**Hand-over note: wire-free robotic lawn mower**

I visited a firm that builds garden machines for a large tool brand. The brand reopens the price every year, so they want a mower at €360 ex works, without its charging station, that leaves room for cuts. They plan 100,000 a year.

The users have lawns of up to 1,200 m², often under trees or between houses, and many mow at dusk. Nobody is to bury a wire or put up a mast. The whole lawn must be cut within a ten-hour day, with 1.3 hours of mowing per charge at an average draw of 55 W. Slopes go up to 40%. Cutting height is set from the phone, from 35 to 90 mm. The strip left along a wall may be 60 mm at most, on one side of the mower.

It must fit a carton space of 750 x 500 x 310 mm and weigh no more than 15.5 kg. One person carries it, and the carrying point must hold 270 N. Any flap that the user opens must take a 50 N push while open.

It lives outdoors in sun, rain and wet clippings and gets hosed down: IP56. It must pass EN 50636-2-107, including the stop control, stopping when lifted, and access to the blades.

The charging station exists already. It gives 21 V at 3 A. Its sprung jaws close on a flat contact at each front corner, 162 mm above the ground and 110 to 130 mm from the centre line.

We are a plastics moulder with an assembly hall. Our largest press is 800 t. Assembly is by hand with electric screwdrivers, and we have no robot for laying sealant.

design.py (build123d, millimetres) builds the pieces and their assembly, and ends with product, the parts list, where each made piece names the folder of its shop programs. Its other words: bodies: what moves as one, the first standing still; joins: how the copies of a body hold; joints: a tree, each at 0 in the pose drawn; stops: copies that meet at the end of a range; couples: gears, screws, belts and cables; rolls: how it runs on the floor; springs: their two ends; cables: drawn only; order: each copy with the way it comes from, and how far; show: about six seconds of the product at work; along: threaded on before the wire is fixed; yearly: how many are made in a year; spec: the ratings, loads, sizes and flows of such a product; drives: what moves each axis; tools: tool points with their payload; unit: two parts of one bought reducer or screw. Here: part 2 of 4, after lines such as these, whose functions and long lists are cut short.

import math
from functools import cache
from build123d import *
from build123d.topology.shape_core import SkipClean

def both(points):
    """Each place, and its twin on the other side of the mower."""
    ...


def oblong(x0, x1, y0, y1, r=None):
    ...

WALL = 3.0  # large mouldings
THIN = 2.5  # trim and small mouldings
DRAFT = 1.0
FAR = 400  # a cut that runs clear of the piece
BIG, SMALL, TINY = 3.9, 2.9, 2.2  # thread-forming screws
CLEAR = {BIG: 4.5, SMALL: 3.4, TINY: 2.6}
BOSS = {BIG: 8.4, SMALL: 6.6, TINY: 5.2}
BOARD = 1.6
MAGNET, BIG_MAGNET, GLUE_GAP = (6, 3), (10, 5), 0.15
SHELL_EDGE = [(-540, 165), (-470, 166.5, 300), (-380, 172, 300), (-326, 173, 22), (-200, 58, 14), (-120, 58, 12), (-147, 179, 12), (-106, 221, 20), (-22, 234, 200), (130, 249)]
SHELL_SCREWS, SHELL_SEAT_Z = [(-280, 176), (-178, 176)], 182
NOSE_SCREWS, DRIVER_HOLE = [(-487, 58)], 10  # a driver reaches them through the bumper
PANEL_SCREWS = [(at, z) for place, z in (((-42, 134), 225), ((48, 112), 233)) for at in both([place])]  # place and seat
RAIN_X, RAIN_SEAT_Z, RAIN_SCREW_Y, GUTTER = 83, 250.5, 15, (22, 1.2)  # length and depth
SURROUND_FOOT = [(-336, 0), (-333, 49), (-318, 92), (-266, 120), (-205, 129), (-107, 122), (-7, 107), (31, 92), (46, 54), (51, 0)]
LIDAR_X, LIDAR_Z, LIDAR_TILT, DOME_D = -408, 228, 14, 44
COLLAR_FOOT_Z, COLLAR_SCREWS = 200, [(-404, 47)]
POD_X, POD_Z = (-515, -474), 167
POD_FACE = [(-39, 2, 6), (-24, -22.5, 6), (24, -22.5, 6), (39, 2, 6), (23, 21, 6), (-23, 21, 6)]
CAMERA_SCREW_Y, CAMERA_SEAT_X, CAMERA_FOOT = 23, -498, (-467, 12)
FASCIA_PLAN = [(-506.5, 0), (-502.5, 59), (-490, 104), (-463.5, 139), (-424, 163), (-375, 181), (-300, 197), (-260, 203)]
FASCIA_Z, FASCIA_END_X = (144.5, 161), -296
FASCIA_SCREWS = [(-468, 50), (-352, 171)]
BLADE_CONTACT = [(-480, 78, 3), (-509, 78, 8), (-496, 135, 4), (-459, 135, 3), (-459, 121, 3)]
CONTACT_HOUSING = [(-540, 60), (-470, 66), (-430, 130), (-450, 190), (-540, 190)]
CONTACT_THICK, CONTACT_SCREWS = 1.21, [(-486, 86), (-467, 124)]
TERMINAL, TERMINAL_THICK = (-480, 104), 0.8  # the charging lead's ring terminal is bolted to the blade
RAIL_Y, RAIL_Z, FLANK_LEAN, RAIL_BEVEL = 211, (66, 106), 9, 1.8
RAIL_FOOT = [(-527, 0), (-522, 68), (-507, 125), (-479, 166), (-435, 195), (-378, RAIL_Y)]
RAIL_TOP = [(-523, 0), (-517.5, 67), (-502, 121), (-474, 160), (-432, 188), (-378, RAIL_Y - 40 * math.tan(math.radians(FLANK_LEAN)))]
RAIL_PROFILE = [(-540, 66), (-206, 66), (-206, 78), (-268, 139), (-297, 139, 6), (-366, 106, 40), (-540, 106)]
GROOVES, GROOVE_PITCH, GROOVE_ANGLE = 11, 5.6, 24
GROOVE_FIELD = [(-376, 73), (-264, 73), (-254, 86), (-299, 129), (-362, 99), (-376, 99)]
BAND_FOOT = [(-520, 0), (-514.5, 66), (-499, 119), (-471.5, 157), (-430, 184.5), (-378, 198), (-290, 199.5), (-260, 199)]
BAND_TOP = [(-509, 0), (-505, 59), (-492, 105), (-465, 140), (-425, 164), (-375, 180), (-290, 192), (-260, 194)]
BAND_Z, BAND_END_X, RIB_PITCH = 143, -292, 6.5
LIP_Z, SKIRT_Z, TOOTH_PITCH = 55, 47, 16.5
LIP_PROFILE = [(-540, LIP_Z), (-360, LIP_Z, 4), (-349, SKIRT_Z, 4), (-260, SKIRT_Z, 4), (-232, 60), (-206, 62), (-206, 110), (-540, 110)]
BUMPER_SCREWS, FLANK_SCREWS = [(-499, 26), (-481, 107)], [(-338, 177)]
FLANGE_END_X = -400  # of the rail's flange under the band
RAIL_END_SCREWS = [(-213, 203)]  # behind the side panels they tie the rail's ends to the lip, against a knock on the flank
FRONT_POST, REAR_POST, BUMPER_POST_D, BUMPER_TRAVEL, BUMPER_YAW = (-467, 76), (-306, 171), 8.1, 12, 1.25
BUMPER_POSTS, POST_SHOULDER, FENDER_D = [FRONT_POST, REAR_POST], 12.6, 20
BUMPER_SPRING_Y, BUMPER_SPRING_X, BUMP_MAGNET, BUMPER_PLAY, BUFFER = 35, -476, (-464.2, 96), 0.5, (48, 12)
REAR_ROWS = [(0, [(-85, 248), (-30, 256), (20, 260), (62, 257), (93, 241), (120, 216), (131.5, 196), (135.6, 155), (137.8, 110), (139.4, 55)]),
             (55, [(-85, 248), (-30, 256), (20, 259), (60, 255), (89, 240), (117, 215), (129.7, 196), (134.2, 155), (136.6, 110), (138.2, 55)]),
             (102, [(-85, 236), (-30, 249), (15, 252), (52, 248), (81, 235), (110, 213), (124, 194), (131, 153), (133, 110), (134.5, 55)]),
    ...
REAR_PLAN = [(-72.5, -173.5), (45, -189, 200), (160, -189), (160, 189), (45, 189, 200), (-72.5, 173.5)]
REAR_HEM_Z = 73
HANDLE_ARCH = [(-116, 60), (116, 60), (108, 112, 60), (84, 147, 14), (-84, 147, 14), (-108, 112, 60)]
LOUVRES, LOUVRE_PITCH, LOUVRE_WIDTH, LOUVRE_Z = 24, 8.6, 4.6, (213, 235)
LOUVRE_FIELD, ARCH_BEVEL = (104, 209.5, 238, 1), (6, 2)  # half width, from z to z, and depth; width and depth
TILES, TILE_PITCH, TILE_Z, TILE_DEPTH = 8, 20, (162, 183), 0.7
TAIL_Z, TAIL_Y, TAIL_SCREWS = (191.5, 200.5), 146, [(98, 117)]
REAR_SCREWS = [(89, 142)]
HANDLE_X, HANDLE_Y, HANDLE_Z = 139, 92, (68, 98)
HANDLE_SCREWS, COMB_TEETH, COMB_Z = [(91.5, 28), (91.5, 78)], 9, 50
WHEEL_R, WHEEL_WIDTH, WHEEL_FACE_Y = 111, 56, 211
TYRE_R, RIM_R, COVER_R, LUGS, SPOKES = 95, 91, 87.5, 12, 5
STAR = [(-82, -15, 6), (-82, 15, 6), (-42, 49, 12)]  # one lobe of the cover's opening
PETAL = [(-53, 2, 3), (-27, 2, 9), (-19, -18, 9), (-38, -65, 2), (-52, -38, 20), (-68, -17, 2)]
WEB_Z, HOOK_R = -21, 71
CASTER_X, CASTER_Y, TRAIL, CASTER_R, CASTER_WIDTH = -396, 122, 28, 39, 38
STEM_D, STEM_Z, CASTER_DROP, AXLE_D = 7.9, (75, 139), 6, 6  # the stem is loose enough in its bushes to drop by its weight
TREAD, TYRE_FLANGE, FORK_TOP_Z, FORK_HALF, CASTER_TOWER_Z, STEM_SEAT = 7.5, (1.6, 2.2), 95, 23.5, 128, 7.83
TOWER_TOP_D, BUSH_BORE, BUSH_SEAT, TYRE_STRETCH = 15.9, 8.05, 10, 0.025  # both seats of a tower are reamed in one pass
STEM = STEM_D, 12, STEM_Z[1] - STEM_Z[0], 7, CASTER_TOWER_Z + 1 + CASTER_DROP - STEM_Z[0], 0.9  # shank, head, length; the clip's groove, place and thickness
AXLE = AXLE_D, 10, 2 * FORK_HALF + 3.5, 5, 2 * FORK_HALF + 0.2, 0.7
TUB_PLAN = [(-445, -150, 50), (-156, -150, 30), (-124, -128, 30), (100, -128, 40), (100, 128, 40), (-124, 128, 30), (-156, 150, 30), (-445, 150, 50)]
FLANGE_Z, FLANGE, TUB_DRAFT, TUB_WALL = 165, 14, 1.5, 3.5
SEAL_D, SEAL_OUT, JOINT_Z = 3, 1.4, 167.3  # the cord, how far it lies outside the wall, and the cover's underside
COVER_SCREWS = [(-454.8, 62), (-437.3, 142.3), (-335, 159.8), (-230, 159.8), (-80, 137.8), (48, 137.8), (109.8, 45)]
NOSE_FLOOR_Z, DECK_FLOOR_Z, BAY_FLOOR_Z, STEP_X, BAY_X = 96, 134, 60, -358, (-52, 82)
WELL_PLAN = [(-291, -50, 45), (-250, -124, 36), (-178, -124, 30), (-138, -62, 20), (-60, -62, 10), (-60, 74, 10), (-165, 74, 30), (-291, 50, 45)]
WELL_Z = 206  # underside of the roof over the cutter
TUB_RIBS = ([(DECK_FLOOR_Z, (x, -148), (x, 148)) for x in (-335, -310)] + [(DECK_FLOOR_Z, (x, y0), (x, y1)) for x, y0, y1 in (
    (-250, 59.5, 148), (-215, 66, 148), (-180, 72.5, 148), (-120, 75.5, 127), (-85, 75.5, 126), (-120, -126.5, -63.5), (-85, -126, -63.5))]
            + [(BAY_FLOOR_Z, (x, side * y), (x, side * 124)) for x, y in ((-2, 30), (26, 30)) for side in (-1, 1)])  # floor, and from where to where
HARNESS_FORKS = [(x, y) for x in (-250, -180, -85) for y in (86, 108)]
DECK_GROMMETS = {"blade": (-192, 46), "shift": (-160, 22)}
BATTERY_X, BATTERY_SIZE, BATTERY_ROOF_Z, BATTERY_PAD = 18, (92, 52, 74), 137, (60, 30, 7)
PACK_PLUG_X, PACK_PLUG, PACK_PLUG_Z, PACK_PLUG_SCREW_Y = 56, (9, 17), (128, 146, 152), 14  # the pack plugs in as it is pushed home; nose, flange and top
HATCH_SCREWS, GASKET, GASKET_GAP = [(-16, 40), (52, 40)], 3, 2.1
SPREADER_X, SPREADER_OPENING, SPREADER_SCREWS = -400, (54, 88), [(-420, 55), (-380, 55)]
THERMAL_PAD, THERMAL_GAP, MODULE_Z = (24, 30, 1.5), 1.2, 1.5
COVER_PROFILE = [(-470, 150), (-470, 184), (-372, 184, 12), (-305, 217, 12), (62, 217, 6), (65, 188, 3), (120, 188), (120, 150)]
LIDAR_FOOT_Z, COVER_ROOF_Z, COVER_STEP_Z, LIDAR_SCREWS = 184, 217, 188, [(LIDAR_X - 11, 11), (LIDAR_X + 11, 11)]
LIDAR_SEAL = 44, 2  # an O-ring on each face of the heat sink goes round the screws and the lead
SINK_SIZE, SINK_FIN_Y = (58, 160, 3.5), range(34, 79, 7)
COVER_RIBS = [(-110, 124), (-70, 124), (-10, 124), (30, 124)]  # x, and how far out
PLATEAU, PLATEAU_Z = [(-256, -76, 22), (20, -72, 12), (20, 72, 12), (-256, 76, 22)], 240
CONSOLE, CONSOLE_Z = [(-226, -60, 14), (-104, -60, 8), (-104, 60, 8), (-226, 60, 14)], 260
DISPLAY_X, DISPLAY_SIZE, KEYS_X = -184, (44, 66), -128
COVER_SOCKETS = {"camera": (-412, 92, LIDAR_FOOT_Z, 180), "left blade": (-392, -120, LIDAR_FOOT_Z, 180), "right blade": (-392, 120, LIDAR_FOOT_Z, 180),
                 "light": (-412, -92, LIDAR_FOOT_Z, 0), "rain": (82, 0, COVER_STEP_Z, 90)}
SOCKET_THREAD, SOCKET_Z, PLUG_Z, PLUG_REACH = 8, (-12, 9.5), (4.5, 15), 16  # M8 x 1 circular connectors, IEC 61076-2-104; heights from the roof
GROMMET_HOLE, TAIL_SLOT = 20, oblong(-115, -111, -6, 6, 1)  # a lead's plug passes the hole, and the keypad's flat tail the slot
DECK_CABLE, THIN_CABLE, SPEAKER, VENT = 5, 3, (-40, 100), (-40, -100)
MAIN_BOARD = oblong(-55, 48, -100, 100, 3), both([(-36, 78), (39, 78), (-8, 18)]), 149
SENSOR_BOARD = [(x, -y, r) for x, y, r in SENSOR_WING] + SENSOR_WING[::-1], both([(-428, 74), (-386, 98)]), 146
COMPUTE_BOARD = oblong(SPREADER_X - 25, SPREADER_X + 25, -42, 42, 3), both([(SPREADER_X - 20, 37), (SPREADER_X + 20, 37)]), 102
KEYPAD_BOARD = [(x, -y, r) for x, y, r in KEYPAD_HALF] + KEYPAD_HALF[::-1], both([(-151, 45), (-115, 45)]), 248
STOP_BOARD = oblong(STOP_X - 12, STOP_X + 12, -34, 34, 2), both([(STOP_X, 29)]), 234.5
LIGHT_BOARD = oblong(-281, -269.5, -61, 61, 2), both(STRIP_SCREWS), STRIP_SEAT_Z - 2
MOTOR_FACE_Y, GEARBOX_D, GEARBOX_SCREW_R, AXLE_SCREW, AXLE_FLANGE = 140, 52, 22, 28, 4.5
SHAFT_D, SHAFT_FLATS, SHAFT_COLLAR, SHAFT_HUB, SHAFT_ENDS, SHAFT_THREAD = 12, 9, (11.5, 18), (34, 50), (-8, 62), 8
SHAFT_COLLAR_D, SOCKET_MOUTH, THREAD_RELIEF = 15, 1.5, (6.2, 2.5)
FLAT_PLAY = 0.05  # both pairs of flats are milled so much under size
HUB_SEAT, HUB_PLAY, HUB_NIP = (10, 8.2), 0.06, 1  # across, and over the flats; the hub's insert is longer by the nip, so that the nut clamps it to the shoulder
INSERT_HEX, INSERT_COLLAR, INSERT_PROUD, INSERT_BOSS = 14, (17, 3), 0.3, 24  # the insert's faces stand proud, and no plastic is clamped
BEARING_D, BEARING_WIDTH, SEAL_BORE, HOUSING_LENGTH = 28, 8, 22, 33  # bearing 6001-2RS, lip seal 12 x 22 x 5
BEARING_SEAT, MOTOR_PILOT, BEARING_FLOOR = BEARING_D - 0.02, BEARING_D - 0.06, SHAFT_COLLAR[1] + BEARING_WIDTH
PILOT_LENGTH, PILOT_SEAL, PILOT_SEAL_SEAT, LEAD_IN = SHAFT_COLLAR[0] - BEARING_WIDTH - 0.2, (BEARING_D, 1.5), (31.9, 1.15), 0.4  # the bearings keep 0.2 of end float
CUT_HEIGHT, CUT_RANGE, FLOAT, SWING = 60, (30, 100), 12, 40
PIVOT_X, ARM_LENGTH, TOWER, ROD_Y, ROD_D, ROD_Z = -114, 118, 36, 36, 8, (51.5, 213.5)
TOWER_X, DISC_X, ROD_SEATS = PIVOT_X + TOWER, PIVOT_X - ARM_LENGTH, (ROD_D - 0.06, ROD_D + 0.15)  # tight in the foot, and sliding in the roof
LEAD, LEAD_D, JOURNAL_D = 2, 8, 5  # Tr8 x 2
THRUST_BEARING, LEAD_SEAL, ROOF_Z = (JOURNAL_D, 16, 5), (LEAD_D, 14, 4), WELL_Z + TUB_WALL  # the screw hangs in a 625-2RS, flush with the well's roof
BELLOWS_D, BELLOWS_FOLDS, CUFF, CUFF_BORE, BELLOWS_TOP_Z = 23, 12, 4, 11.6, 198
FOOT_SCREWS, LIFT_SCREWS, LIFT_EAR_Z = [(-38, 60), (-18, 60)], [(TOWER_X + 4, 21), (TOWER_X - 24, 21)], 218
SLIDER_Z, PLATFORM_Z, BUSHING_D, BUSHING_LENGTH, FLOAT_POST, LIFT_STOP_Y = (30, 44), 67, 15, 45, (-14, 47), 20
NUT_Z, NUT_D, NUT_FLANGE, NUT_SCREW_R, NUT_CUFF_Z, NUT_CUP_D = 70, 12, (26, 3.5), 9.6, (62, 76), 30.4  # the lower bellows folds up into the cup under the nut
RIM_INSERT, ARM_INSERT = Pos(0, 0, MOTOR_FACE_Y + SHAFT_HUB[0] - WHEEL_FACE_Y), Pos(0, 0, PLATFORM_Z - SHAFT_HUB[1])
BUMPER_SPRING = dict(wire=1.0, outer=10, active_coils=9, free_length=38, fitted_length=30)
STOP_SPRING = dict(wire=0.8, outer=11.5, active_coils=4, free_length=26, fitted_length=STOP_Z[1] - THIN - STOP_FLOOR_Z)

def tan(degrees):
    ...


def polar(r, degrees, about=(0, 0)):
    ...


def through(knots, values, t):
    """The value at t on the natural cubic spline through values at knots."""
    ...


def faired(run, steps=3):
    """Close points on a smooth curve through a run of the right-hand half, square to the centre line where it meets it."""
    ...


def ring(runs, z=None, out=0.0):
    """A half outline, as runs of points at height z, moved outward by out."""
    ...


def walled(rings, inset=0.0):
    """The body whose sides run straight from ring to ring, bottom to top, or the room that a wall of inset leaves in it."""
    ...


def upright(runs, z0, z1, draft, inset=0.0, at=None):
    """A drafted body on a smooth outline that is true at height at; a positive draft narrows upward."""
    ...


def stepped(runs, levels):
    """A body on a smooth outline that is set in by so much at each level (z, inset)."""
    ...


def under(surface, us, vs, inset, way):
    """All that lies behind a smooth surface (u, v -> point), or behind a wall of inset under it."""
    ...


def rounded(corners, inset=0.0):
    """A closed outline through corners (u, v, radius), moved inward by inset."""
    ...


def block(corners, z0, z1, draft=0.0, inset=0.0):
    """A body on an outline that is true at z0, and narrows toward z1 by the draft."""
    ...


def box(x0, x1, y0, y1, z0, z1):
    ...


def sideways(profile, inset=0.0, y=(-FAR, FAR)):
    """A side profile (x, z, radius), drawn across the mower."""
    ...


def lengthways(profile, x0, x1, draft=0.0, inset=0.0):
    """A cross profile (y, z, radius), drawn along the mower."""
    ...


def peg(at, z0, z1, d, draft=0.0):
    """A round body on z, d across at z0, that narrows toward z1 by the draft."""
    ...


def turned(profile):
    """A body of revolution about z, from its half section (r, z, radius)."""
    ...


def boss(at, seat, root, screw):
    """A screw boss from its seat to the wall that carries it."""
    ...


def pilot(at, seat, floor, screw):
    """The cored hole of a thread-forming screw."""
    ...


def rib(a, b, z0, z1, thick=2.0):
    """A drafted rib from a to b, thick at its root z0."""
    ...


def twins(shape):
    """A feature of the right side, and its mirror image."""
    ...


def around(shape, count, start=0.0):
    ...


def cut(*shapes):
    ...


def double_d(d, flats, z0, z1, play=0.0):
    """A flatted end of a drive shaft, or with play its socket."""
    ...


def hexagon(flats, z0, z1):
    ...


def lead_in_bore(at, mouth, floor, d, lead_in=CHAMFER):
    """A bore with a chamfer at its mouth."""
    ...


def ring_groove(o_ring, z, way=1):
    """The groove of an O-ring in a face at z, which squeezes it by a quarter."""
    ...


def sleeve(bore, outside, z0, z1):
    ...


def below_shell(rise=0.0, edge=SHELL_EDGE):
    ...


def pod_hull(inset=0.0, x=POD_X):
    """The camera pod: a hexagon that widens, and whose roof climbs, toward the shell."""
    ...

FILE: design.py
def make_lidar_sink():
    """Takes the LiDAR's heat, through a film of paste, to the air under the shell; the origin is under the LiDAR."""
    length, width, thick = SINK_SIZE
    end, top, ear = length / 2 - 1.5, COLLAR_FOOT_Z - 1 - LIDAR_FOOT_Z, COLLAR_SCREWS[0][0] - LIDAR_X
    runs = [(x0, x1, y) for y in SINK_FIN_Y for x0, x1 in ([(-end, end)] if y > 54 else [(-end, ear - 9), (ear + 9, end)])]  # the inner fins leave room for the collar's ears
    with BuildPart() as sink:
        add(block(oblong(-length / 2, length / 2, -width / 2, width / 2, 3), 0, thick, 2))
        add([fin for x0, x1, y in runs for fin in twins(block(oblong(x0, x1, y - 1.4, y + 1.4, 1), thick - 1, top, 2))])
        cut(ring_groove(LIDAR_SEAL, 0), peg((0, 0), 0, thick, GROMMET_HOLE, -2), *[peg((x - LIDAR_X, y), 0, thick, 3.4, -2) for x, y in both(LIDAR_SCREWS)])
    return sink.part


def make_camera_pod():
    x0, x1 = POD_X
    along = Plane.YZ.location
    screws = [(-CAMERA_SCREW_Y, POD_Z), (CAMERA_SCREW_Y, POD_Z)]
    with BuildPart() as pod:
        add(pod_hull())
        cut(pod_hull(THIN, (x0 + 5.5, x1 + 1)), lengthways([(y, POD_Z + z, r) for y, z, r in POD_FACE], x0, x0 + 3, 25, 2.6))
        add([boss(at, CAMERA_SEAT_X, x0 + 4.5, SMALL).moved(along) for at in screws])
        top = POD_Z + 21
        cut(*[pilot(at, CAMERA_SEAT_X, x0 + 5.5, SMALL).moved(along) for at in screws], peg((0, POD_Z), x0, x0 + 7, 17, 0).moved(along),
            *[lengthways(oblong(y - 0.7, y + 0.7, top + 3.9, top + 12), x0 + 15, x0 + 30) for y in range(-12, 13, 4)])
    return pod.part


def pod_notch(inset=0.0):
    return lengthways([(-21, 139), (21, 139), (41, 169), (42, 190), (-42, 190), (-41, 169)], -530, POD_X[1] + 0.6 - inset, 0, inset - 1)


def make_fascia():
    (z0, z1), (back, out), room = FASCIA_Z, REAR_POST, FENDER_D / 2 + 1.5
    shelf = z1 - THIN
    screws = [(at, FLANGE_Z - WALL, BIG) for at in both(FASCIA_SCREWS)] + [(at, z1, SMALL) for at in both(CONTACT_SCREWS + [CAMERA_FOOT])]
    housing = Solid.make_loft([rounded(CONTACT_HOUSING, inset).moved(Pos(0, 0, z)) for z, inset in ((z0, 10), (z1 - THIN / 2, 1.3), (z1 + 1, 1.4))], ruled=True)
    with BuildPart() as fascia:
        add(stepped([FASCIA_PLAN], [(z0, 0.4), (shelf, 0), (z1, 0.1)]))
        add(twins(stepped([FASCIA_PLAN], [(z1 - 10, 0.8), (shelf, -2.4), (z1, -2.3)]) & housing))
        cut(stepped([FASCIA_PLAN], [(z0 - 1, 2.6), (shelf, 3)]).cut(*[peg(at, z1, z1 - 12, BOSS[screw] + 0.3, DRAFT) for at, seat, screw in screws]), block(TUB_PLAN, z0 - 2, z1 + 1, inset=-FLANGE - 1))
        upstand = stepped([FASCIA_PLAN], [(z1 - 1, 0.6), (182, 1.6)]) - stepped([FASCIA_PLAN], [(z1 - 2, 3.6), (183, 3.3)])
        add((upstand & sideways([(-520, 150), (-290, 150), (-290, 180), (-380, 176), (-470, 168.5), (-520, 167)])).cut(*twins(block(BLADE_CONTACT, z1 - 2, 190, -DRAFT, -0.6))))
        add([peg(at, z1 - 1, seat, BOSS[screw]) for at, seat, screw in screws if seat > z1])
        cut(box(FASCIA_END_X, 0, -FAR, FAR, 100, 200), pod_notch(),
            *[pilot(at, seat, z1 - 10.5, screw) for at, seat, screw in screws], *[peg(at, z1 + 1, z1 - 4, CLEAR[BIG]) for at in both(NOSE_SCREWS)],
            *[peg(at, z1 + 1, z1 - 4, POST_SHOULDER + 3) for at in both([FRONT_POST])], *twins(block(oblong(back - room, 0, 0, out + room, room), z1 + 1, z1 - 4)),
            *[peg(at, z1 + 1, z1 - 4, 8) for at in both([TERMINAL])])
    return fascia.part


def make_charging_blade():
    with BuildPart() as blade:
        with BuildSketch():
            add(Face(rounded(BLADE_CONTACT)))
            with Locations(*CONTACT_SCREWS, TERMINAL):
                Circle(CLEAR[SMALL] / 2, mode=Mode.SUBTRACT)
        extrude(amount=CONTACT_THICK)
    return blade.part


# ---- Bumper
@cache
def rail_body(inset=0.0):
    z0, z1 = RAIL_Z
    foot, top = (ring([plan, [plan[-1], (-200, plan[-1][1])]], z) for plan, z in ((RAIL_FOOT, z0), (RAIL_TOP, z1)))
    return walled([[[a + (b - a) * t for a, b in zip(*runs)] for runs in zip(foot, top)] for t in (-0.3, 2)], inset)


def rail_grooves():
    """The hatching of the right flank."""
    with BuildSketch() as hatch:
        with Locations(Pos(-299, 127) * Rot(0, 0, GROOVE_ANGLE)):
            with Locations(*[(0, -1.5 - GROOVE_PITCH * k) for k in range(GROOVES)]):
                Rectangle(260, 2.6)
        add(Face(rounded(GROOVE_FIELD)), mode=Mode.INTERSECT)
    flank = lengthways([(RAIL_Y - 0.8, RAIL_Z[0]), (RAIL_Y - 0.8 - 80 * tan(FLANK_LEAN), RAIL_Z[0] + 80), (230, 150), (230, 60)], -400, -200)
    return [Solid.extrude(face.moved(Rot(90, 0, 0)), (0, 225, 0)) & flank for face in hatch.faces()]


def make_bumper_rail():
    z0, z1 = RAIL_Z
    with BuildPart() as rail:
        add(rail_body() & sideways(RAIL_PROFILE))
        flange = box(-540, FLANGE_END_X, -FAR, FAR, z1 - THIN, z1 + 9) - upright([BAND_FOOT], z1 - 4, z1 + 10, 0, 29)
        ends = both(RAIL_END_SCREWS)
        webs = [rib((x, y), (x, math.copysign(RAIL_Y, y)), z1, z0, 2.4) for x, y in ends]
        cut(rail_body(WALL).cut(flange, *[boss(at, z0, z1, SMALL) for at in ends], *webs), *[pilot(at, z0, z0 + 14, SMALL) for at in ends])
        cut(box(-540, RAIL_TOP[-2][0] + 45, -FAR, FAR, z1 - RAIL_BEVEL - 0.5, z1 + 0.5) - stepped([RAIL_TOP], [(z1 - RAIL_BEVEL - 1, -1), (z1 + 1, RAIL_BEVEL + 1)]))
        cut(*[groove for right in rail_grooves() for groove in twins(right)], *[peg(at, z1 + 1, z1 - 4, CLEAR[BIG]) for at in both(BUMPER_SCREWS)],
            *[peg(at, z1 + 1, z1 - 4, DRIVER_HOLE) for at in both(NOSE_SCREWS)])
    return rail.part


def band_body(inset=0.0):
    foot, top = ring([BAND_FOOT], RAIL_Z[1]), ring([BAND_TOP], BAND_Z)
    return walled([[[a + (b - a) * t for a, b in zip(foot[0], top[0])]] for t in (-inset / 10, 1 - inset / (BAND_Z - RAIL_Z[1]))], inset)


def band_ribs():
    """Fine ribs that run up the band, from its foot to its top."""
    foot, top = (Edge.make_spline([Vector(x, -y, z) for x, y in faired(plan)[:0:-1]] + [Vector(x, y, z) for x, y in faired(plan)]) for plan, z in ((BAND_FOOT, RAIL_Z[1]), (BAND_TOP, BAND_Z)))
    count = round(foot.length / RIB_PITCH)
    def crests(edge, high):
        points = []
        for k in range(count + 1):
            for share, out in ((0, -0.1), (0.22, high), (0.6, high), (0.82, -0.1)):
                t = (k + share) / (count + 1)
                points.append(edge.position_at(t) + Vector(0, 0, 1).cross(edge.tangent_at(t)) * out)
        return Wire.make_polygon(points)
    return Solid.make_loft([crests(foot, 0.45), crests(top, 0.45)], ruled=True)


def post_ways():
    """The front posts run in slots, whose ends keep the bumper on; the rear ones stand in windows, whose sides end its swing."""
    r, wide, sway = BUMPER_POST_D / 2, BUMPER_POST_D / 2 + BUMPER_PLAY, tan(BUMPER_YAW)
    (x, y), (back, out) = FRONT_POST, REAR_POST
    across, lengthwise = (back - x) * sway + r + 0.05, out * sway + r
    return [oblong(x - wide - BUMPER_TRAVEL, x + r, y - wide, y + wide, r + 0.05), oblong(back - lengthwise - BUMPER_TRAVEL, back + lengthwise - 1, out - across, out + across, r)]


def make_ribbed_band():
    z0, shelf, (wide, deep) = RAIL_Z[1], BAND_Z - THIN, BUFFER
    screws = both(BUMPER_SCREWS + FLANK_SCREWS)
    stop_x = TUB_PLAN[0][0] + (FLANGE_Z - BAND_Z) * tan(TUB_DRAFT) - BUMPER_TRAVEL
    with BuildPart() as band:
        add(band_ribs())
        cut(band_body(THIN).cut(*[boss(at, z0, BAND_Z, BIG) for at in screws]))
        windows = [block([(BUMPER_SPRING_X, y - 6), (-430, y - 6), (-430, y + 6), (BUMPER_SPRING_X, y + 6), (BUMPER_SPRING_X, y + 3.6), (BUMPER_SPRING_X + 8, y + 3.2),
                          (BUMPER_SPRING_X + 8, y - 3.2), (BUMPER_SPRING_X, y - 3.6)], shelf - 1, BAND_Z + 1) for y in (-BUMPER_SPRING_Y, BUMPER_SPRING_Y)]
        room = block([(x - (BUMPER_TRAVEL - 3) * (x == TUB_PLAN[0][0]), y, r) for x, y, r in TUB_PLAN], 130, 150, inset=-5) - box(-480, stop_x, -wide / 2, wide / 2, 120, 160)
        cut(box(BAND_END_X, 0, -FAR, FAR, 90, 150), room, *windows, *[way for plan in post_ways() for way in twins(block(plan, shelf - 1, BAND_Z + 1))],
            *[pilot(at, z0, shelf - 2, BIG) for at in screws], *[peg(at, shelf - 1, BAND_Z + 1, DRIVER_HOLE) for at in both(NOSE_SCREWS)])
        # A hard knock goes through this flange into the tub's wall, and spares the posts
        add([block(oblong(stop_x - THIN, stop_x - 0.05, -wide / 2, wide / 2), shelf + 1, BAND_Z - deep, 0.6), *twins(rib((stop_x - 22, 12), (stop_x - 1, 12), shelf + 1, BAND_Z - deep + 2))])
        add([peg(at, shelf + 0.2, BAND_Z + BIG_MAGNET[1], BIG_MAGNET[0] + 4, DRAFT) for at in both([BUMP_MAGNET])])
        cut(*[peg(at, BAND_Z + 0.1, BAND_Z + BIG_MAGNET[1] + 1, BIG_MAGNET[0] + GLUE_GAP, -0.6) for at in both([BUMP_MAGNET])])
    return band.part


def lip_towers():
    """Place and top of each hollow tower that takes a bumper screw up to the band."""
    return [(at, RAIL_Z[1] - THIN) for at in both(BUMPER_SCREWS)] + [(at, RAIL_Z[1]) for at in both(FLANK_SCREWS)]


def make_toothed_lip():
    top = RAIL_Z[0]
    shelf = top - THIN
    plan = [RAIL_FOOT, [RAIL_FOOT[-1], (-200, RAIL_Y)]]
    front = Edge.make_spline([Vector(x, -y) for x, y in faired(RAIL_FOOT)[:0:-1]] + [Vector(x, y) for x, y in faired(RAIL_FOOT)])
    notch = lengthways([(-1.6, LIP_Z - 1), (1.6, LIP_Z - 1), (1.0, shelf - 1.5), (-1.0, shelf - 1.5)], -8, 8)
    places = [0.5 + k * TOOTH_PITCH / front.length for k in range(-13, 14)]
    with BuildPart() as lip:
        add(stepped(plan, [(SKIRT_Z - 1, 1.3), (shelf, 0.7), (top, 0.8)]) & sideways(LIP_PROFILE))
        pads = [block([(-9, -9, 8), (40, -28), (40, 28), (-9, 9, 8)], shelf - 2, top + 2).moved(Pos(*at) * Rot(0, 0, math.degrees(math.atan2(at[1], at[0] + 340)))) for at, _ in lip_towers()]
        cut(stepped(plan, [(SKIRT_Z - 2, 3.6), (shelf, 3.9)]))
        cut(stepped(plan, [(shelf - 1, 12), (top + 1, 12)]).cut(*pads),
            *[notch.moved(Pos(front.position_at(t)) * Rot(0, 0, math.degrees(math.atan2(-front.tangent_at(t).X, front.tangent_at(t).Y)))) for t in places])
        add([peg(at, z, top - 1, 13.2, -DRAFT) for at, z in lip_towers()])
        cut(*[peg(at, z - THIN, shelf - 0.5, 8.6, -DRAFT) for at, z in lip_towers()], *[peg(at, z + 1, z - 4, CLEAR[BIG]) for at, z in lip_towers()],
            *[peg(at, top + 1, shelf - 1, CLEAR[SMALL]) for at in both(RAIL_END_SCREWS)])
    return lip.part


# ---- Rear panel, tail strip and handle
def rear_point(t, y):
    """The rear panel's surface: t counts along a side profile."""
    rows = [(-at, profile) for at, profile in REAR_ROWS[:0:-1]] + REAR_ROWS
    ys = [at for at, _ in rows]
    profile = [[through(ys, [row[k][axis] for _, row in rows], y) for k in range(10)] for axis in (0, 1)]
    knots = [0, 1.5, 2.8, 3.9, 4.9, 5.9, 6.6, 7.7, 8.9, 10.5]
    return Vector(through(knots, profile[0], t), y, through(knots, profile[1], t))


def rear_x(y, z):
    """Where the rear panel's surface passes height z."""
    low, high = 3.0, 10.5
    for _ in range(14):
        t = (low + high) / 2
        low, high = (t, high) if rear_point(t, y).Z > z else (low, t)
    return rear_point(t, y).X


@cache
def rear_skin(inset=0.0):
    return under(rear_point, [0.5 * k for k in range(22)], range(-198, 199, 12), inset, (-200, 0, -300))


@cache
def rear_body(inset=0.0):
    return rear_skin(inset) & below_shell(-0.5 - inset, [(-200, 204), *SHELL_EDGE[-2:-1], (170, 253)])


def tail_window(inset=0.0):
    return lengthways(oblong(-TAIL_Y, TAIL_Y, *TAIL_Z, 0.8), 80, 160, -0.5, inset + 0.3) - rear_skin(WALL + 0.8)


def louvre_field():
    """The sunk field that the louvres stand in."""
    half, z0, z1, deep = LOUVRE_FIELD
    edges = [Edge.make_spline([Vector(rear_x(y, z), y, 200) for y in range(-half, half + 1, half // 4)][::way]) for z, way in ((z0, 1), (z1, -1))]
    outline = Wire([*edges, Edge.make_line(edges[0] @ 1, edges[1] @ 0), Edge.make_line(edges[1] @ 1, edges[0] @ 0)])
    return Solid.extrude(Face(outline), (0, 0, 50)) - rear_skin(deep)


def arch_bevel():
    """The flare round the handle's arch."""
    def outline(out, x):
        arch = Wire(rounded(HANDLE_ARCH, -out).edges().sort_by(Axis.Y)[1:])
        points = [Vector(x(p.X, p.Y), p.X, p.Y) for p in (arch @ (k / 48) for k in range(49))]
        return Wire([Edge.make_spline(points, parameters=list(range(49))), Edge.make_line(points[-1], points[0])])
    wide, deep = ARCH_BEVEL
    return Solid.make_loft([outline(-1.5, lambda y, z: 120), outline(-0.6, lambda y, z: rear_x(y, z) - 1.1 * deep), outline(1.2 * wide, lambda y, z: rear_x(y, z) + 0.2 * deep),
                            outline(1.2 * wide + 0.5, lambda y, z: 160)], ruled=True)


def tiles():
    half = TILE_PITCH / 2 - 1.4
    places = [(k - (TILES - 1) / 2) * TILE_PITCH for k in range(TILES)]
    return [lengthways(oblong(y - half, y + half, *TILE_Z, 2.5), 125, 160, -DRAFT) - rear_skin(TILE_DEPTH) for y in places]


def make_rear_panel():
    tabs = [(at, TAIL_Z[1] - 0.5, SMALL, 15) for at in both(TAIL_SCREWS)] + [(at, SHELL_SEAT_Z, BIG, 24) for at in both(REAR_SCREWS)]
    louvres = []
    for k in range(LOUVRES):
        y = (k - (LOUVRES - 1) / 2) * LOUVRE_PITCH
        louvres.append(block(oblong(rear_x(y, LOUVRE_Z[1]) - 1, rear_x(y, LOUVRE_Z[0]) - 1, y - LOUVRE_WIDTH / 2, y + LOUVRE_WIDTH / 2, 1.5), LOUVRE_Z[0] - 8, 250, -0.6, 0.2))
    with BuildPart() as panel:
        add(rear_body() & block(REAR_PLAN, REAR_HEM_Z, 270, 0.6))
        seats = [peg(at, z - THIN, 270, 15, -DRAFT) for at, z in PANEL_SCREWS]
        cut(rear_body(WALL).cut(*seats, *[boss(at, z, 240, screw) for at, z, screw, _ in tabs]))
        cut(louvre_field(), arch_bevel(), *tiles())
        cut(upright([SURROUND_FOOT], 215, 275, -DRAFT, -5), lengthways(HANDLE_ARCH, 100, 170), tail_window(), peg((RAIN_X - 1, 0), 228, 255, 16, -DRAFT), *louvres,
            *[peg(at, z, 270, 9.5, -DRAFT) for at, z in PANEL_SCREWS], *[peg(at, z + 1, z - 4, CLEAR[SMALL]) for at, z in PANEL_SCREWS],
            *[pilot(at, z, z + depth, screw) for at, z, screw, depth in tabs])
    return panel.part


def make_tail_strip():
    z0, z1 = TAIL_Z[0] + 0.5, TAIL_Z[1] - 0.5
    with BuildPart() as strip:
        add((rear_skin(-1.6) & block(oblong(70, 160, -TAIL_Y + 0.6, TAIL_Y - 0.6), z0, z1, DRAFT)))
        tabs = [block(oblong(x - 5, 140, y - 6, y + 6, 3), z1 - THIN, z1 + 1) for x, y in both(TAIL_SCREWS)]
        cut(rear_skin(1.6).cut(*tabs), *[peg(at, z1 + 1, z1 - 4, CLEAR[SMALL]) for at in both(TAIL_SCREWS)])
    return strip.part


def handle_loop(inset=0.0, top=HANDLE_Z[1]):
    x0, z0 = BAY_X[1] + 2, HANDLE_Z[0]
    loop = [(x0, -HANDLE_Y), (HANDLE_X, -HANDLE_Y, 22), (HANDLE_X, HANDLE_Y, 22), (x0, HANDLE_Y)]
    grip = [(x0 + 15.5, -HANDLE_Y + 13, 4), (HANDLE_X - 12, -HANDLE_Y + 13, 10), (HANDLE_X - 12, HANDLE_Y - 13, 10), (x0 + 15.5, HANDLE_Y - 13, 4)]
    return block(loop, z0, top, DRAFT, inset) - block(grip, z0, top, -DRAFT, -inset)


def make_handle():
    z0, z1 = HANDLE_Z
    x0, pitch = BAY_X[1] + 2, 2 * (HANDLE_Y - 8) / (COMB_TEETH - 1)
    tooth = lambda y: Solid.make_loft([rounded(oblong(x0 + 0.3 + less, x0 + 2.4 - less, y - w, y + w)).moved(Pos(0, 0, z)) for z, w, less in ((z0 + 1, 6, 0), (COMB_Z, 2.5, 0.2))])
    with BuildPart() as handle:
        add(handle_loop())
        cut(handle_loop(THIN, z1 - WALL))
        add([tooth((k - (COMB_TEETH - 1) / 2) * pitch) for k in range(COMB_TEETH)])
        cut(*[peg(at, z1 + 1, z1 - 4, CLEAR[BIG]) for at in both(HANDLE_SCREWS)])
    return handle.part


# ---- Drive wheel: z points out of the mower, and the cover's face is at z = 0
def rim_barrel():
    return turned([(RIM_R - 2.4, -WHEEL_WIDTH), (RIM_R - 0.3, -WHEEL_WIDTH), (RIM_R + 0.4, WEB_Z - 1.5), (RIM_R, -4), (RIM_R - 2.8, -4), (RIM_R - 3.1, WEB_Z - 1.5)])


def petal_pad(inset=0.0):
    """One of the rim's tilted petals, which show through the cover."""
    tilt = Pos(-45, -22, -13.6 - inset) * Rot(0, 0, 26) * Rot(-9, 0, 0)
    return block(PETAL, WEB_Z - 1 - inset * 1.2, 0, 3, inset - 2) & box(-60, 60, -60, 60, -40, 0).moved(tilt)


def insert_body():
    """The outside of the steel hub that is moulded into each wheel and the swing arm; z = 0 lies on the shaft's shoulder."""
    length, (flats, thick) = SHAFT_HUB[1] - SHAFT_HUB[0], INSERT_COLLAR
    return hexagon(INSERT_HEX, 0, length).fuse(hexagon(flats, (length - thick) / 2, (length + thick) / 2))


def make_hub_insert():
    with BuildPart() as insert:
        add(insert_body())
        cut(double_d(*HUB_SEAT, -1, SHAFT_HUB[1], HUB_PLAY))
    return insert.part

def make_wheel_rim():
    hub = -RIM_INSERT.position.Z
    with BuildPart() as rim:
        add(rim_barrel())
        add(peg((0, 0), WEB_Z, WEB_Z - WALL, 2 * RIM_R - 3))
        add([peg((0, 0), WEB_Z - 1, INSERT_PROUD - hub, INSERT_BOSS, DRAFT), *around(petal_pad(), SPOKES)])
        add(around(rib((-6, 6.6), (-60, 7.6), WEB_Z - 1, -hub + 1, 2.4), SPOKES) + around(rib((-8, 0), (-RIM_R + 2.5, -14), WEB_Z - 1, -hub + 1, 2.4) & box(-100, -76, -30, 30, -60, 0), SPOKES))
        cut(*around(petal_pad(THIN), SPOKES), *around(box(-HOOK_R - 0.2, -HOOK_R + 4, -0.5, 11.5, WEB_Z + 1, WEB_Z - 4), SPOKES))
        cut(peg((0, 0), WEB_Z - INSERT_PROUD, WEB_Z + 1, 19), insert_body().moved(RIM_INSERT))
    return rim.part


def tyre_lugs():
    """Four staggered rows; the inner two are set on by a quarter pitch so that the mould can draw."""
    def lug(z0, z1):
        plans = ((TYRE_R - 1.5, 4.9, 0), (WHEEL_R, 2.4, 1.6))
        return Solid.make_loft([rounded([(-w, z0 + less), (w, z0 + less), (w - 0.25, z1 - less), (-w + 0.25, z1 - less)]).moved(Plane.YZ.offset(r).location) for r, w, less in plans])
    rows = ((-15, -2.5, 0), (-23, -6.5, 0.5), (-44, -28, 0.25), (-55.5, -41, 0.75))
    return [(z0, step * 360 / LUGS, lug(z0, z1)) for z0, z1, step in rows]


def make_tyre():
    with BuildPart() as tyre:
        add(turned([(RIM_R - 1, -WHEEL_WIDTH), (TYRE_R - 0.6, -WHEEL_WIDTH), (TYRE_R + 0.2, -28.7), (TYRE_R - 0.4, -1, 1.5), (COVER_R + 0.7, -1), (COVER_R + 0.7, -6), (RIM_R - 1, -6)]))
        add([copy for _, start, lug in tyre_lugs() for copy in around(lug, LUGS, start)])
        cut(rim_barrel())
    return tyre.part


def star(points):
    """One lobe, repeated round the wheel."""
    return [(*polar(math.hypot(x, y), math.degrees(math.atan2(y, x)) - 360 * k / SPOKES), r) for k in range(SPOKES) for x, y, r in points]


def cover_body(inset=0.0):
    dish = block(star(STAR), 2, -5 - inset, 10, -inset - 0.3)
    return peg((0, 0), WEB_Z - inset, -inset, 2 * (COVER_R - inset), DRAFT) - (dish - peg((0, 0), -9, -3.5 - inset, 40 - 2 * inset, 10))


def hook_sides():
    """The drafted flanks of a snap hook."""
    return block(oblong(-HOOK_R - 8, -HOOK_R + 8, 0.8, 10.2), 0, WEB_Z - 10, 0.6)


def make_wheel_cover():
    catch = WEB_Z - WALL - 0.1
    hook = sideways([(-HOOK_R + 2.2, -6), (-HOOK_R + 0.2, -6), (-HOOK_R, catch), (-HOOK_R - 0.9, catch), (-HOOK_R - 0.9, catch - 0.6), (-HOOK_R + 0.6, catch - 4), (-HOOK_R + 1.7, catch - 4)])
    with BuildPart() as cover:
        add(cover_body())
        cut(cover_body(2))
        cut(*around(block(PETAL, -4, -8) & block(star(STAR), -4, -8, inset=1.2), SPOKES), *around(block([(-HOOK_R + 0.2, -9, 1), (-HOOK_R + 0.2, 13, 1), (-80, 11, 2), (-80, -11, 2)], -4, -8), SPOKES))
        add(around(hook & hook_sides(), SPOKES))
    return cover.part


# ---- Casters: the origin is on the ground under the stem
def fork_moulding():
    inner, top = CASTER_WIDTH / 2 + 0.3, FORK_TOP_Z - 9
    side = [(-11, top), (TRAIL + 10, top), (TRAIL + 9, CASTER_R - 22, 9), (-10.6, top - 12, 6)]
    legs = (sideways(side) & block(oblong(-20, 50, -FORK_HALF - 0.4, FORK_HALF + 0.4), top, 20, 0.6)) - block(oblong(-20, 50, -inner, inner), top - 3.5, 20, -0.6)
    return legs.fuse(peg((0, 0), top - 1, FORK_TOP_Z, 15.5, DRAFT), peg((0, 0), top - 1, STEM_Z[0], 15.5, DRAFT),
                     *[rib((5, y / 3), (TRAIL + 6, y), top - 1, top + 4, 2.2) for y in (-15, 15)]).cut(*axle_pins())


def make_caster_fork():
    with BuildPart() as fork:
        add(fork_moulding())
        cut(peg((0, 0), STEM_Z[0] - 1, FORK_TOP_Z + 1, STEM_SEAT))
    return fork.part


def axle_pins():
    return twins(peg((0, 0), CASTER_WIDTH / 2 + 0.3, 40, AXLE_D + 0.1).moved(Pos(TRAIL, 0, CASTER_R) * Rot(-90, 0, 0)))


def make_caster_half():
    """Two of these make a wheel, with the tyre between their flanges; z runs along the axle from the middle."""
    side, r, bore = CASTER_WIDTH / 2, CASTER_R - TREAD, AXLE_D / 2 + 0.12
    face, (high, thick) = side - 0.6, TYRE_FLANGE
    with BuildPart() as half:
        add(turned([(bore + 0.15, 0), (bore + 2.6, 0), (bore + 2.9, side - THIN, 0.8), (r - 2.8, side - THIN, 0.8), (r - 2.5, 0), (r - 0.15, 0), (r, face - thick),
                    (r + high, face - thick), (r + high, face), (8, face), (7.5, side), (bore, side)]))
        key = block(oblong(r - 6, r - 1.5, -0.9, 0.9), side - 1.5, 0, 0.6).fuse(block(oblong(r - 5.7, r - 2.7, -0.7, 0.7), 1, -1.5, 1))  # enters the other half
        add([key.moved(Rot(0, 0, angle)) for angle in (25, 90, 155)])
    return half.part


def make_caster_tyre():
    """Its bore is moulded under size, so that it is stretched over the wheel."""
    side, r, (high, thick) = CASTER_WIDTH / 2 - 0.6, CASTER_R - TREAD, TYRE_FLANGE
    bore, recess = r * (1 - TYRE_STRETCH), r + high - 0.03
    half = [(CASTER_R - 0.5, side, 5), (recess, side), (recess, side - thick), (bore, side - thick)]
    with BuildPart() as tyre:
        add(turned([(CASTER_R, 0, 100), *half, (bore - 0.15, 0), *[(x, -z, *radius) for x, z, *radius in half[::-1]]]))
    return tyre.part


def headed_pin(d, head, length, groove, at, clip):
    """A pin that stands on its head's shoulder at z = 0, with a groove for an E-clip."""
    r, g = d / 2, groove / 2
    return turned([(0, -2), (head / 2, -2, 0.5), (head / 2, 0), (r, 0), (r, at), (g, at), (g, at + clip + 0.05), (r, at + clip + 0.05), (r, length - 0.5), (r - 0.5, length), (0, length)])


def make_caster_stem():
    with BuildPart() as stem:
        add(headed_pin(*STEM))
    return stem.part


def make_stem_cap():
    """Shuts the caster tower from inside the tub; z = 0 is the tower's top."""
    r = TOWER_TOP_D / 2
    with BuildPart() as cap:
        add(turned([(r - 0.1, -6), (r + 1.4, -6), (r + 1, 16.4, 2), (0, 16.4), (0, 15), (r - 0.5, 15, 0.8)]))
    return cap.part


def make_caster_axle():
    with BuildPart() as axle:
        add(headed_pin(*AXLE))
    return axle.part


# ---- Tub and cover
def battery_bay(inset=0.0):
    length, width, _ = BATTERY_SIZE
    return block(oblong(BATTERY_X - length / 2, BATTERY_X + length / 2, -width / 2, width / 2, 4), BATTERY_ROOF_Z + inset, BAY_FLOOR_Z - 5, -DRAFT, -inset - 0.4)


@cache
def tub_body(inset=0.0):
    (x0, x1), ledge = BAY_X, HANDLE_Z[1]
    floor = [(-470, 220), (-470, NOSE_FLOOR_Z), (STEP_X, NOSE_FLOOR_Z, 4), (STEP_X + 3, DECK_FLOOR_Z, 2), (x0, DECK_FLOOR_Z, 2), (x0 + 2, BAY_FLOOR_Z, 5),
             (x1, BAY_FLOOR_Z, 5), (x1 + 1.2, ledge, 1), (120, ledge), (120, 220)]
    hull = block(TUB_PLAN, FLANGE_Z + inset, 50, TUB_DRAFT, inset * (1 - tan(TUB_DRAFT))) & sideways(floor, inset)
    return hull - battery_bay(inset)


def well(inset=0.0):
    return block(WELL_PLAN, DECK_FLOOR_Z - 4 + 2 * inset, WELL_Z + inset, 2, -inset)


def on_axle(side):
    """The face of a wheel's gearmotor: z points out of the mower."""
    return Pos(0, side * MOTOR_FACE_Y, WHEEL_R) * Rot(-90 * side, 0, 0)


def axle_screws():
    return both([(-AXLE_SCREW, AXLE_SCREW), (AXLE_SCREW, AXLE_SCREW)])


def axle_seat():
    """The collar and bosses that carry a drive unit, and their holes."""
    collar = [peg((0, 0), 0, -14.6, GEARBOX_D + 8, -DRAFT), *[boss(at, 0, -14.6, BIG) for at in axle_screws()], *around(rib((28, 0), (38, 0), -14.6, -1, 2.2), 4, 45)]
    holes = [peg((0, 0), 0, -19, GEARBOX_D + 0.8, 0.5), peg((0, 0), 0, -2.8, GEARBOX_D + 3.2), *[pilot(at, 0, -13, BIG) for at in axle_screws()]]
    return collar, holes


def tub_posts():
    """Place, floor and top of each hollow post under a board."""
    return [(at, NOSE_FLOOR_Z, SENSOR_BOARD[2]) for at in SENSOR_BOARD[1]] + [(at, BAY_FLOOR_Z, MAIN_BOARD[2]) for at in MAIN_BOARD[1][:4]]


def tub_sockets():
    """Place and floor of each closed boss that takes a screw from below."""
    return [(at, z) for places, z in ((SPREADER_SCREWS, NOSE_FLOOR_Z), (HATCH_SCREWS + FOOT_SCREWS, BAY_FLOOR_Z), (HANDLE_SCREWS, HANDLE_Z[1])) for at in both(places)]


def ear(at, z0, z1, d=14):
    """A lug from the chassis flange out to a place beside or ahead of it."""
    x, y = at
    toward = (x + 12, y) if x < TUB_PLAN[0][0] else (x - 7, y - math.copysign(12, y)) if x > 0 else (x, y - math.copysign(14, y))
    way = (Vector(*toward) - Vector(*at)).normalized() * d / 2
    corners = [(x - way.X - way.Y, y - way.Y + way.X, d / 2 - 1), (x - way.X + way.Y, y - way.Y - way.X, d / 2 - 1), (toward[0] + way.Y, toward[1] - way.X), (toward[0] - way.Y, toward[1] + way.X)]
    return block(corners, z0, z1)


def spreader_opening(x=0.0):
    length, width = SPREADER_OPENING
    return oblong(x - length / 2, x + length / 2, -width / 2, width / 2, 5)


def pack_plug_outline(x):
    length, width = PACK_PLUG
    return oblong(x - length / 2, x + length / 2, -width / 2, width / 2, 2)


def pack_plug_screws():
    return both([(PACK_PLUG_X, PACK_PLUG_SCREW_Y)])


def bumper_posts():
    """Place of each post that carries the bumper, and the size of its shoulder."""
    return [(at, d) for place, d in ((FRONT_POST, POST_SHOULDER), (REAR_POST, FENDER_D)) for at in both([place])]


def post_hollow(at, d):
    """Cores a bumper post from above, down to its screw's boss or round it."""
    shelf = BAND_Z - THIN
    if d == POST_SHOULDER:
        return peg(at, FLANGE_Z, shelf + 16, 7, DRAFT)
    return peg(at, FLANGE_Z, BAND_Z + BUMPER_PLAY + WALL, d - 2 * THIN + 0.6, DRAFT) - peg(at, BAND_Z, shelf + 16, BOSS[BIG], DRAFT)


def screw_seats():
    """The seats of the lead screw's bearing and seal in the well's roof, and the way through the spigot under them."""
    (_, bearing, wide), (_, seal, thick), at = THRUST_BEARING, LEAD_SEAL, (TOWER_X, 0)
    return [lead_in_bore(at, ROOF_Z, ROOF_Z - wide, bearing - 0.04, LEAD_IN), peg(at, ROOF_Z - 1, ROOF_Z - wide - thick - 0.3, seal),
            lead_in_bore(at, BELLOWS_TOP_Z - CUFF, WELL_Z, LEAD_D + 0.6, LEAD_IN)]


def tub_moulding():
    """The caster towers are bored afterwards."""
    under_flange, stems, rods = FLANGE_Z - WALL, both([(CASTER_X, CASTER_Y)]), both([(TOWER_X, ROD_Y)])
    collar, bores = axle_seat()
    shelf = BAND_Z - THIN
    spring_pegs = [turned([(0, -2.5), (6.5, -2.5), (6.5, 0), (3.7, 0), (3.4, 7), (1.7, 7), (1.5, -0.5), (0, -0.5)]).moved(Pos(BUMPER_SPRING_X + BUMPER_SPRING["fitted_length"], y, BAND_Z - THIN / 2) * Rot(0, -90, 0))
                   for y in (-BUMPER_SPRING_Y, BUMPER_SPRING_Y)]
    channel = lambda inner, outer: block(TUB_PLAN, FLANGE_Z - 1, JOINT_Z, inset=outer) - block(TUB_PLAN, FLANGE_Z - 2, JOINT_Z + 1, inset=inner)
    with BuildPart() as tub:
        add([tub_body(), block(TUB_PLAN, under_flange, FLANGE_Z, inset=-FLANGE)])
        cut(tub_body(TUB_WALL))
        add(well(TUB_WALL), clean=False)
        cut(well())
        # The flange: seal channel, cover bosses, and lugs for the fascia and the bumper's guide posts
        add([channel(4 - SEAL_OUT, 2 - SEAL_OUT), channel(-2 - SEAL_OUT, -4 - SEAL_OUT), *[peg(at, JOINT_Z, under_flange + 1, 8) for at in both(COVER_SCREWS)],
             *[peg(at, under_flange + 0.5, 153, 8.1, DRAFT) for at in both(COVER_SCREWS)], *[ear(at, under_flange, FLANGE_Z) for at in both(FASCIA_SCREWS)],
             *[part for at, d in bumper_posts() for part in (ear(at, under_flange, FLANGE_Z, d + 2.4), peg(at, BAND_Z + BUMPER_PLAY, under_flange + 0.5, d, -DRAFT),
                                                             peg(at, BAND_Z + 1, shelf, BUMPER_POST_D))]], clean=False)
        # The floor: caster towers, posts, bosses and ribs
        add([*[peg(at, CASTER_TOWER_Z, NOSE_FLOOR_Z + 1, TOWER_TOP_D, -DRAFT) for at in stems],
             *[rib(polar(6, a, at), polar(20, a, at), NOSE_FLOOR_Z + 1, CASTER_TOWER_Z - 8) for at in stems for a in (45, 135, 225, 315) if abs(polar(20, a, at)[1]) > CASTER_Y or a in (135, 225)],
             *[peg(at, top, floor + 1, 8.6, -DRAFT) for at, floor, top in tub_posts()], *[boss(at, MAIN_BOARD[2], BATTERY_ROOF_Z + 1, SMALL) for at in MAIN_BOARD[1][4:]],
             *[boss(at, z + 16.5, z + 1, BIG) for at, z in tub_sockets()], *[peg(at, WELL_Z + 1, ROD_Z[1] + 3, 14, DRAFT) for at in rods],
             *[rib(a, b, z + 1, z + 15, 2.4) for z, a, b in TUB_RIBS], *[rib((x - 10, y), (x + 10, y), DECK_FLOOR_Z + 1, FLANGE_Z + 5, 2.6) for x, y in HARNESS_FORKS],
             *[boss(at, PACK_PLUG_Z[1], BATTERY_ROOF_Z + 1, SMALL) for at in pack_plug_screws()], *[boss(at, LIFT_EAR_Z, WELL_Z + 1, SMALL) for at in both(LIFT_SCREWS)],
             peg((TOWER_X, 0), WELL_Z + 1, BELLOWS_TOP_Z, 21.4, DRAFT), peg((TOWER_X, 0), BELLOWS_TOP_Z + 1, BELLOWS_TOP_Z - CUFF, NUT_D),
             *twins(rib((TOWER_X + 11.5, LIFT_STOP_Y), (-59.3, LIFT_STOP_Y), WELL_Z + 1, CUT_RANGE[1] + SLIDER_Z[1], 3.4)),
             *[part.moved(on_axle(side)) for side in (-1, 1) for part in collar], *spring_pegs], clean=False)
        cut(*[hole.moved(on_axle(side)) for side in (-1, 1) for hole in bores], block(spreader_opening(SPREADER_X), NOSE_FLOOR_Z - 1, NOSE_FLOOR_Z + 4),
            *[pilot(at, JOINT_Z, 152, BIG) for at in both(COVER_SCREWS)], *[peg(at, FLANGE_Z + 1, under_flange - 1, CLEAR[BIG]) for at in both(FASCIA_SCREWS)],
            *[hole for at, d in bumper_posts() for hole in (pilot(at, shelf, shelf + 13.5, BIG), post_hollow(at, d))],
            *[hole for at, floor, top in tub_posts() for hole in (pilot(at, top, top - 9, SMALL), peg(at, top - 11.5, floor - 1, 5, -DRAFT))],
            *[pilot(at, MAIN_BOARD[2], BATTERY_ROOF_Z + 3.2, SMALL) for at in MAIN_BOARD[1][4:]], *[pilot(at, z, z + 14, BIG) for at, z in tub_sockets()],
            *[lead_in_bore(at, WELL_Z, ROD_Z[1], ROD_SEATS[1]) for at in rods], *screw_seats(),
            *[pilot(at, LIFT_EAR_Z, LIFT_EAR_Z - 8, SMALL) for at in both(LIFT_SCREWS)], *[peg(at, WELL_Z - 1, WELL_Z + 4, GROMMET_HOLE) for at in DECK_GROMMETS.values()],
            block(pack_plug_outline(PACK_PLUG_X), BATTERY_ROOF_Z - 1, BATTERY_ROOF_Z + 4, -DRAFT, -0.3), *[pilot(at, PACK_PLUG_Z[1], BATTERY_ROOF_Z + 1.4, SMALL) for at in pack_plug_screws()])
    return tub.part


def make_tub():
    moulded = tub_moulding()
    with BuildPart() as tub:
        add(moulded, clean=False)
        cut(*[peg(at, NOSE_FLOOR_Z - 1, CASTER_TOWER_Z + 1, BUSH_SEAT) for at in both([(CASTER_X, CASTER_Y)])])
    return tub.part


def make_cover_seal():
    path = rounded(TUB_PLAN, -SEAL_OUT)
    with BuildPart() as seal:
        with BuildSketch(Plane(path @ 0, z_dir=path % 0)):
            Circle(SEAL_D / 2)
        sweep(path=path)
    return seal.part


@cache
def cover_hull(inset=0.0):
    roof = block(TUB_PLAN, JOINT_Z - inset, 225, 3, inset * (1 - tan(3))) & sideways(COVER_PROFILE, inset)
    return roof.fuse(block(PLATEAU, PLATEAU_Z - inset, COVER_ROOF_Z - 5, -5, inset), block(CONSOLE, CONSOLE_Z - inset, PLATEAU_Z - 5, -2, inset))


def make_cover():
    towers, length, width = both(SHELL_SCREWS + REAR_SCREWS), *DISPLAY_SIZE
    hung = [(at, board[2], roof) for board, roof in ((KEYPAD_BOARD, CONSOLE_Z), (STOP_BOARD, PLATEAU_Z)) for at in board[1]]
    through_roof = lambda at, z, d: peg(at, z + 1, z - WALL - 1, d)
    with BuildPart() as cover:
        add([cover_hull(), block(TUB_PLAN, JOINT_Z, JOINT_Z + WALL, inset=-FLANGE), *[ear(at, JOINT_Z, JOINT_Z + WALL, 16) for at in towers],
             *[peg(at, SHELL_SEAT_Z, JOINT_Z + 1, 13.6, -DRAFT) for at in towers]])
        cut(cover_hull(WALL))
        add([*[boss(at, z, roof - 1, SMALL) for at, z, roof in hung], *[peg(at, PLATEAU_Z - 1, STOP_BOARD[2] + 10.5, 7, DRAFT) for at in STOP_BOARD[1]],
             *[part for x, y in COVER_RIBS for part in twins(rib((x, 77.5), (x, y), COVER_ROOF_Z - 1, COVER_ROOF_Z - 12))]], clean=False)
        cut(*[pilot(at, z, z + 8.6, SMALL) for at, z, _ in hung], *[peg(at, JOINT_Z - 1, JOINT_Z + 4, CLEAR[BIG]) for at in both(COVER_SCREWS)],
            *[hole for at in towers for hole in (peg(at, SHELL_SEAT_Z - THIN, JOINT_Z - 1, 8.8, -DRAFT), through_roof(at, SHELL_SEAT_Z, CLEAR[BIG]))],
            *[through_roof(at, LIDAR_FOOT_Z, 3.4) for at in both(LIDAR_SCREWS)], through_roof((LIDAR_X, 0), LIDAR_FOOT_Z, GROMMET_HOLE),
            *[through_roof((x, y), z, SOCKET_THREAD + 0.2) for x, y, z, _ in COVER_SOCKETS.values()], through_roof(SPEAKER, COVER_ROOF_Z, 20), through_roof(VENT, COVER_ROOF_Z, 6),
            block(oblong(DISPLAY_X - length / 2 + 3, DISPLAY_X + length / 2 - 3, -width / 2 + 3, width / 2 - 3, 2), CONSOLE_Z + 1, CONSOLE_Z - 4), block(TAIL_SLOT, CONSOLE_Z + 1, CONSOLE_Z - 4))
    return cover.part


def hatch_outline(x=0.0):
    length, width, _ = BATTERY_SIZE
    return oblong(x - length / 2 - 2, x + length / 2 + 2, -width / 2 - 2, width / 2 + 2, 5)


def gasketed_plate(opening, screws, thick):
    """A plate under an opening in the floor (z = 0); its rim and screw pads leave the gasket its gap."""
    floor = -GASKET_GAP - thick
    plate = block(opening, 0, floor, DRAFT, -9).fuse(*[peg(at, 0, floor, 11, DRAFT) for at in screws])
    return plate.cut(block(opening, -GASKET_GAP, 1, inset=-6.6).cut(*[peg(at, 2, -3, 8) for at in screws]), *[peg(at, 1, floor - 1, CLEAR[BIG]) for at in screws])


def make_battery_hatch():
    with BuildPart() as hatch:
        add(gasketed_plate(hatch_outline(), [(x - BATTERY_X, y) for x, y in both(HATCH_SCREWS)], WALL))
        add([rib((x, -33), (x, 33), -GASKET_GAP - 1, -GASKET_GAP - WALL - 5, 2.2) for x in range(-45, 46, 18)])
    return hatch.part


def make_hatch_gasket():
    with BuildPart() as gasket:
        add(block(hatch_outline(), 0, GASKET, inset=-5.5) - block(hatch_outline(), 0, GASKET, inset=-0.5))
    return gasket.part


def pad_outline():
    length, width, _ = BATTERY_PAD
    return oblong(-length / 2, length / 2, -width / 2, width / 2, 3)


def make_battery_pad():
    with BuildPart() as pad:
        add(block(pad_outline(), 0, BATTERY_PAD[2]))
    return pad.part


def make_heat_spreader():
    screws = [(x - SPREADER_X, y) for x, y in both(SPREADER_SCREWS)]
    posts, top, floor = [(x - SPREADER_X, y) for x, y in COMPUTE_BOARD[1]], COMPUTE_BOARD[2] - NOSE_FLOOR_Z, -GASKET_GAP - WALL
    with BuildPart() as spreader:
        add(gasketed_plate(spreader_opening(), screws, WALL))
        add([block(oblong(-27, 27, y - 1.4, y + 1.4, 1), floor + 1, floor - 8, 2) for y in range(-40, 41, 8)])
        add([block(oblong(-14, 14, -17, 17, 2), -GASKET_GAP - 1, 1.1, 3), *[peg(at, top, -GASKET_GAP - 1, 7, -2) for at in posts]])
        length, width, _ = THERMAL_PAD
        cut(block(oblong(-length / 2, length / 2, -width / 2, width / 2, 1), MODULE_Z - THERMAL_GAP, 2, -3, -0.3), *[peg(at, top, top - 8.6, 2.6, 1.3) for at in posts])
    return spreader.part


def make_spreader_gasket():
    with BuildPart() as gasket:
        add(block(spreader_opening(), 0, GASKET, inset=-5.5) - block(spreader_opening(), 0, GASKET, inset=-0.5))
    return gasket.part


def bare_board(board, screw=SMALL):
    outline, screws, _ = board
    with BuildPart() as part:
        with BuildSketch():
            add(Face(rounded(outline)))
            with Locations(*screws):
                Circle((3.2 if screw == SMALL else 2.7) / 2, mode=Mode.SUBTRACT)
        extrude(amount=BOARD)
    return part.part


def make_main_board():
    return bare_board(MAIN_BOARD)


def make_sensor_board():
    return bare_board(SENSOR_BOARD)


def make_compute_board():
    return bare_board(COMPUTE_BOARD)


def make_keypad_board():
    return bare_board(KEYPAD_BOARD)


def make_stop_board():
    return bare_board(STOP_BOARD)


def make_light_board():
    return bare_board(LIGHT_BOARD, TINY)


def coil(spring):
    with BuildPart() as part:
        add(sleeve(spring["outer"] - 2 * spring["wire"], spring["outer"], 0, spring["fitted_length"]))
    return part.part


def make_bumper_spring():
    return coil(BUMPER_SPRING)


def make_stop_spring():
    return coil(STOP_SPRING)


# ---- Drive shaft and axle housing
def shaft_profile():
    """The turned outline (r, z), from the motor's end to the thread's."""
    (z0, z1), (c0, c1), shoulder, end, groove = SHAFT_ENDS, SHAFT_COLLAR, SHAFT_HUB[0], SHAFT_HUB[1] - HUB_NIP, THREAD_RELIEF[1]
    r, collar, seat, thread, neck = SHAFT_D / 2, SHAFT_COLLAR_D / 2, HUB_SEAT[0] / 2, SHAFT_THREAD / 2, THREAD_RELIEF[0] / 2
    return [(r - 0.6, z0), (r, z0 + 0.6), (r, c0), (collar, c0), (collar, c1), (r, c1), (r, shoulder - 0.3), (r - 0.3, shoulder), (seat - 0.2, shoulder), (seat - 0.2, shoulder + groove),
            (seat, shoulder + groove), (seat, end - 0.6), (seat - 0.6, end), (neck, end), (neck, end + groove), (thread, end + groove), (thread, z1 - 0.9), (thread - 0.9, z1)]


def make_drive_shaft():
    with BuildPart() as shaft:
        add(turned([(0, SHAFT_ENDS[0]), *shaft_profile(), (0, SHAFT_ENDS[1])]))
        cut(*twins(box(-10, 10, (SHAFT_FLATS - FLAT_PLAY) / 2, 10, SHAFT_ENDS[0] - 1, SOCKET_MOUTH)), *twins(box(-10, 10, (HUB_SEAT[1] - FLAT_PLAY) / 2, 10, *SHAFT_HUB)))
    return shaft.part


def housing_bore():
    """Seats of the gearmotor's pilot with its O-ring, both bearings and the lip seal (r, z)."""
    (d, deep), r = PILOT_SEAL_SEAT, BEARING_SEAT / 2
    return [(d / 2, 0), (d / 2, deep), (r + LEAD_IN, deep), (r, deep + LEAD_IN), (r, BEARING_FLOOR), (SEAL_BORE / 2, BEARING_FLOOR), (SEAL_BORE / 2, HOUSING_LENGTH)]
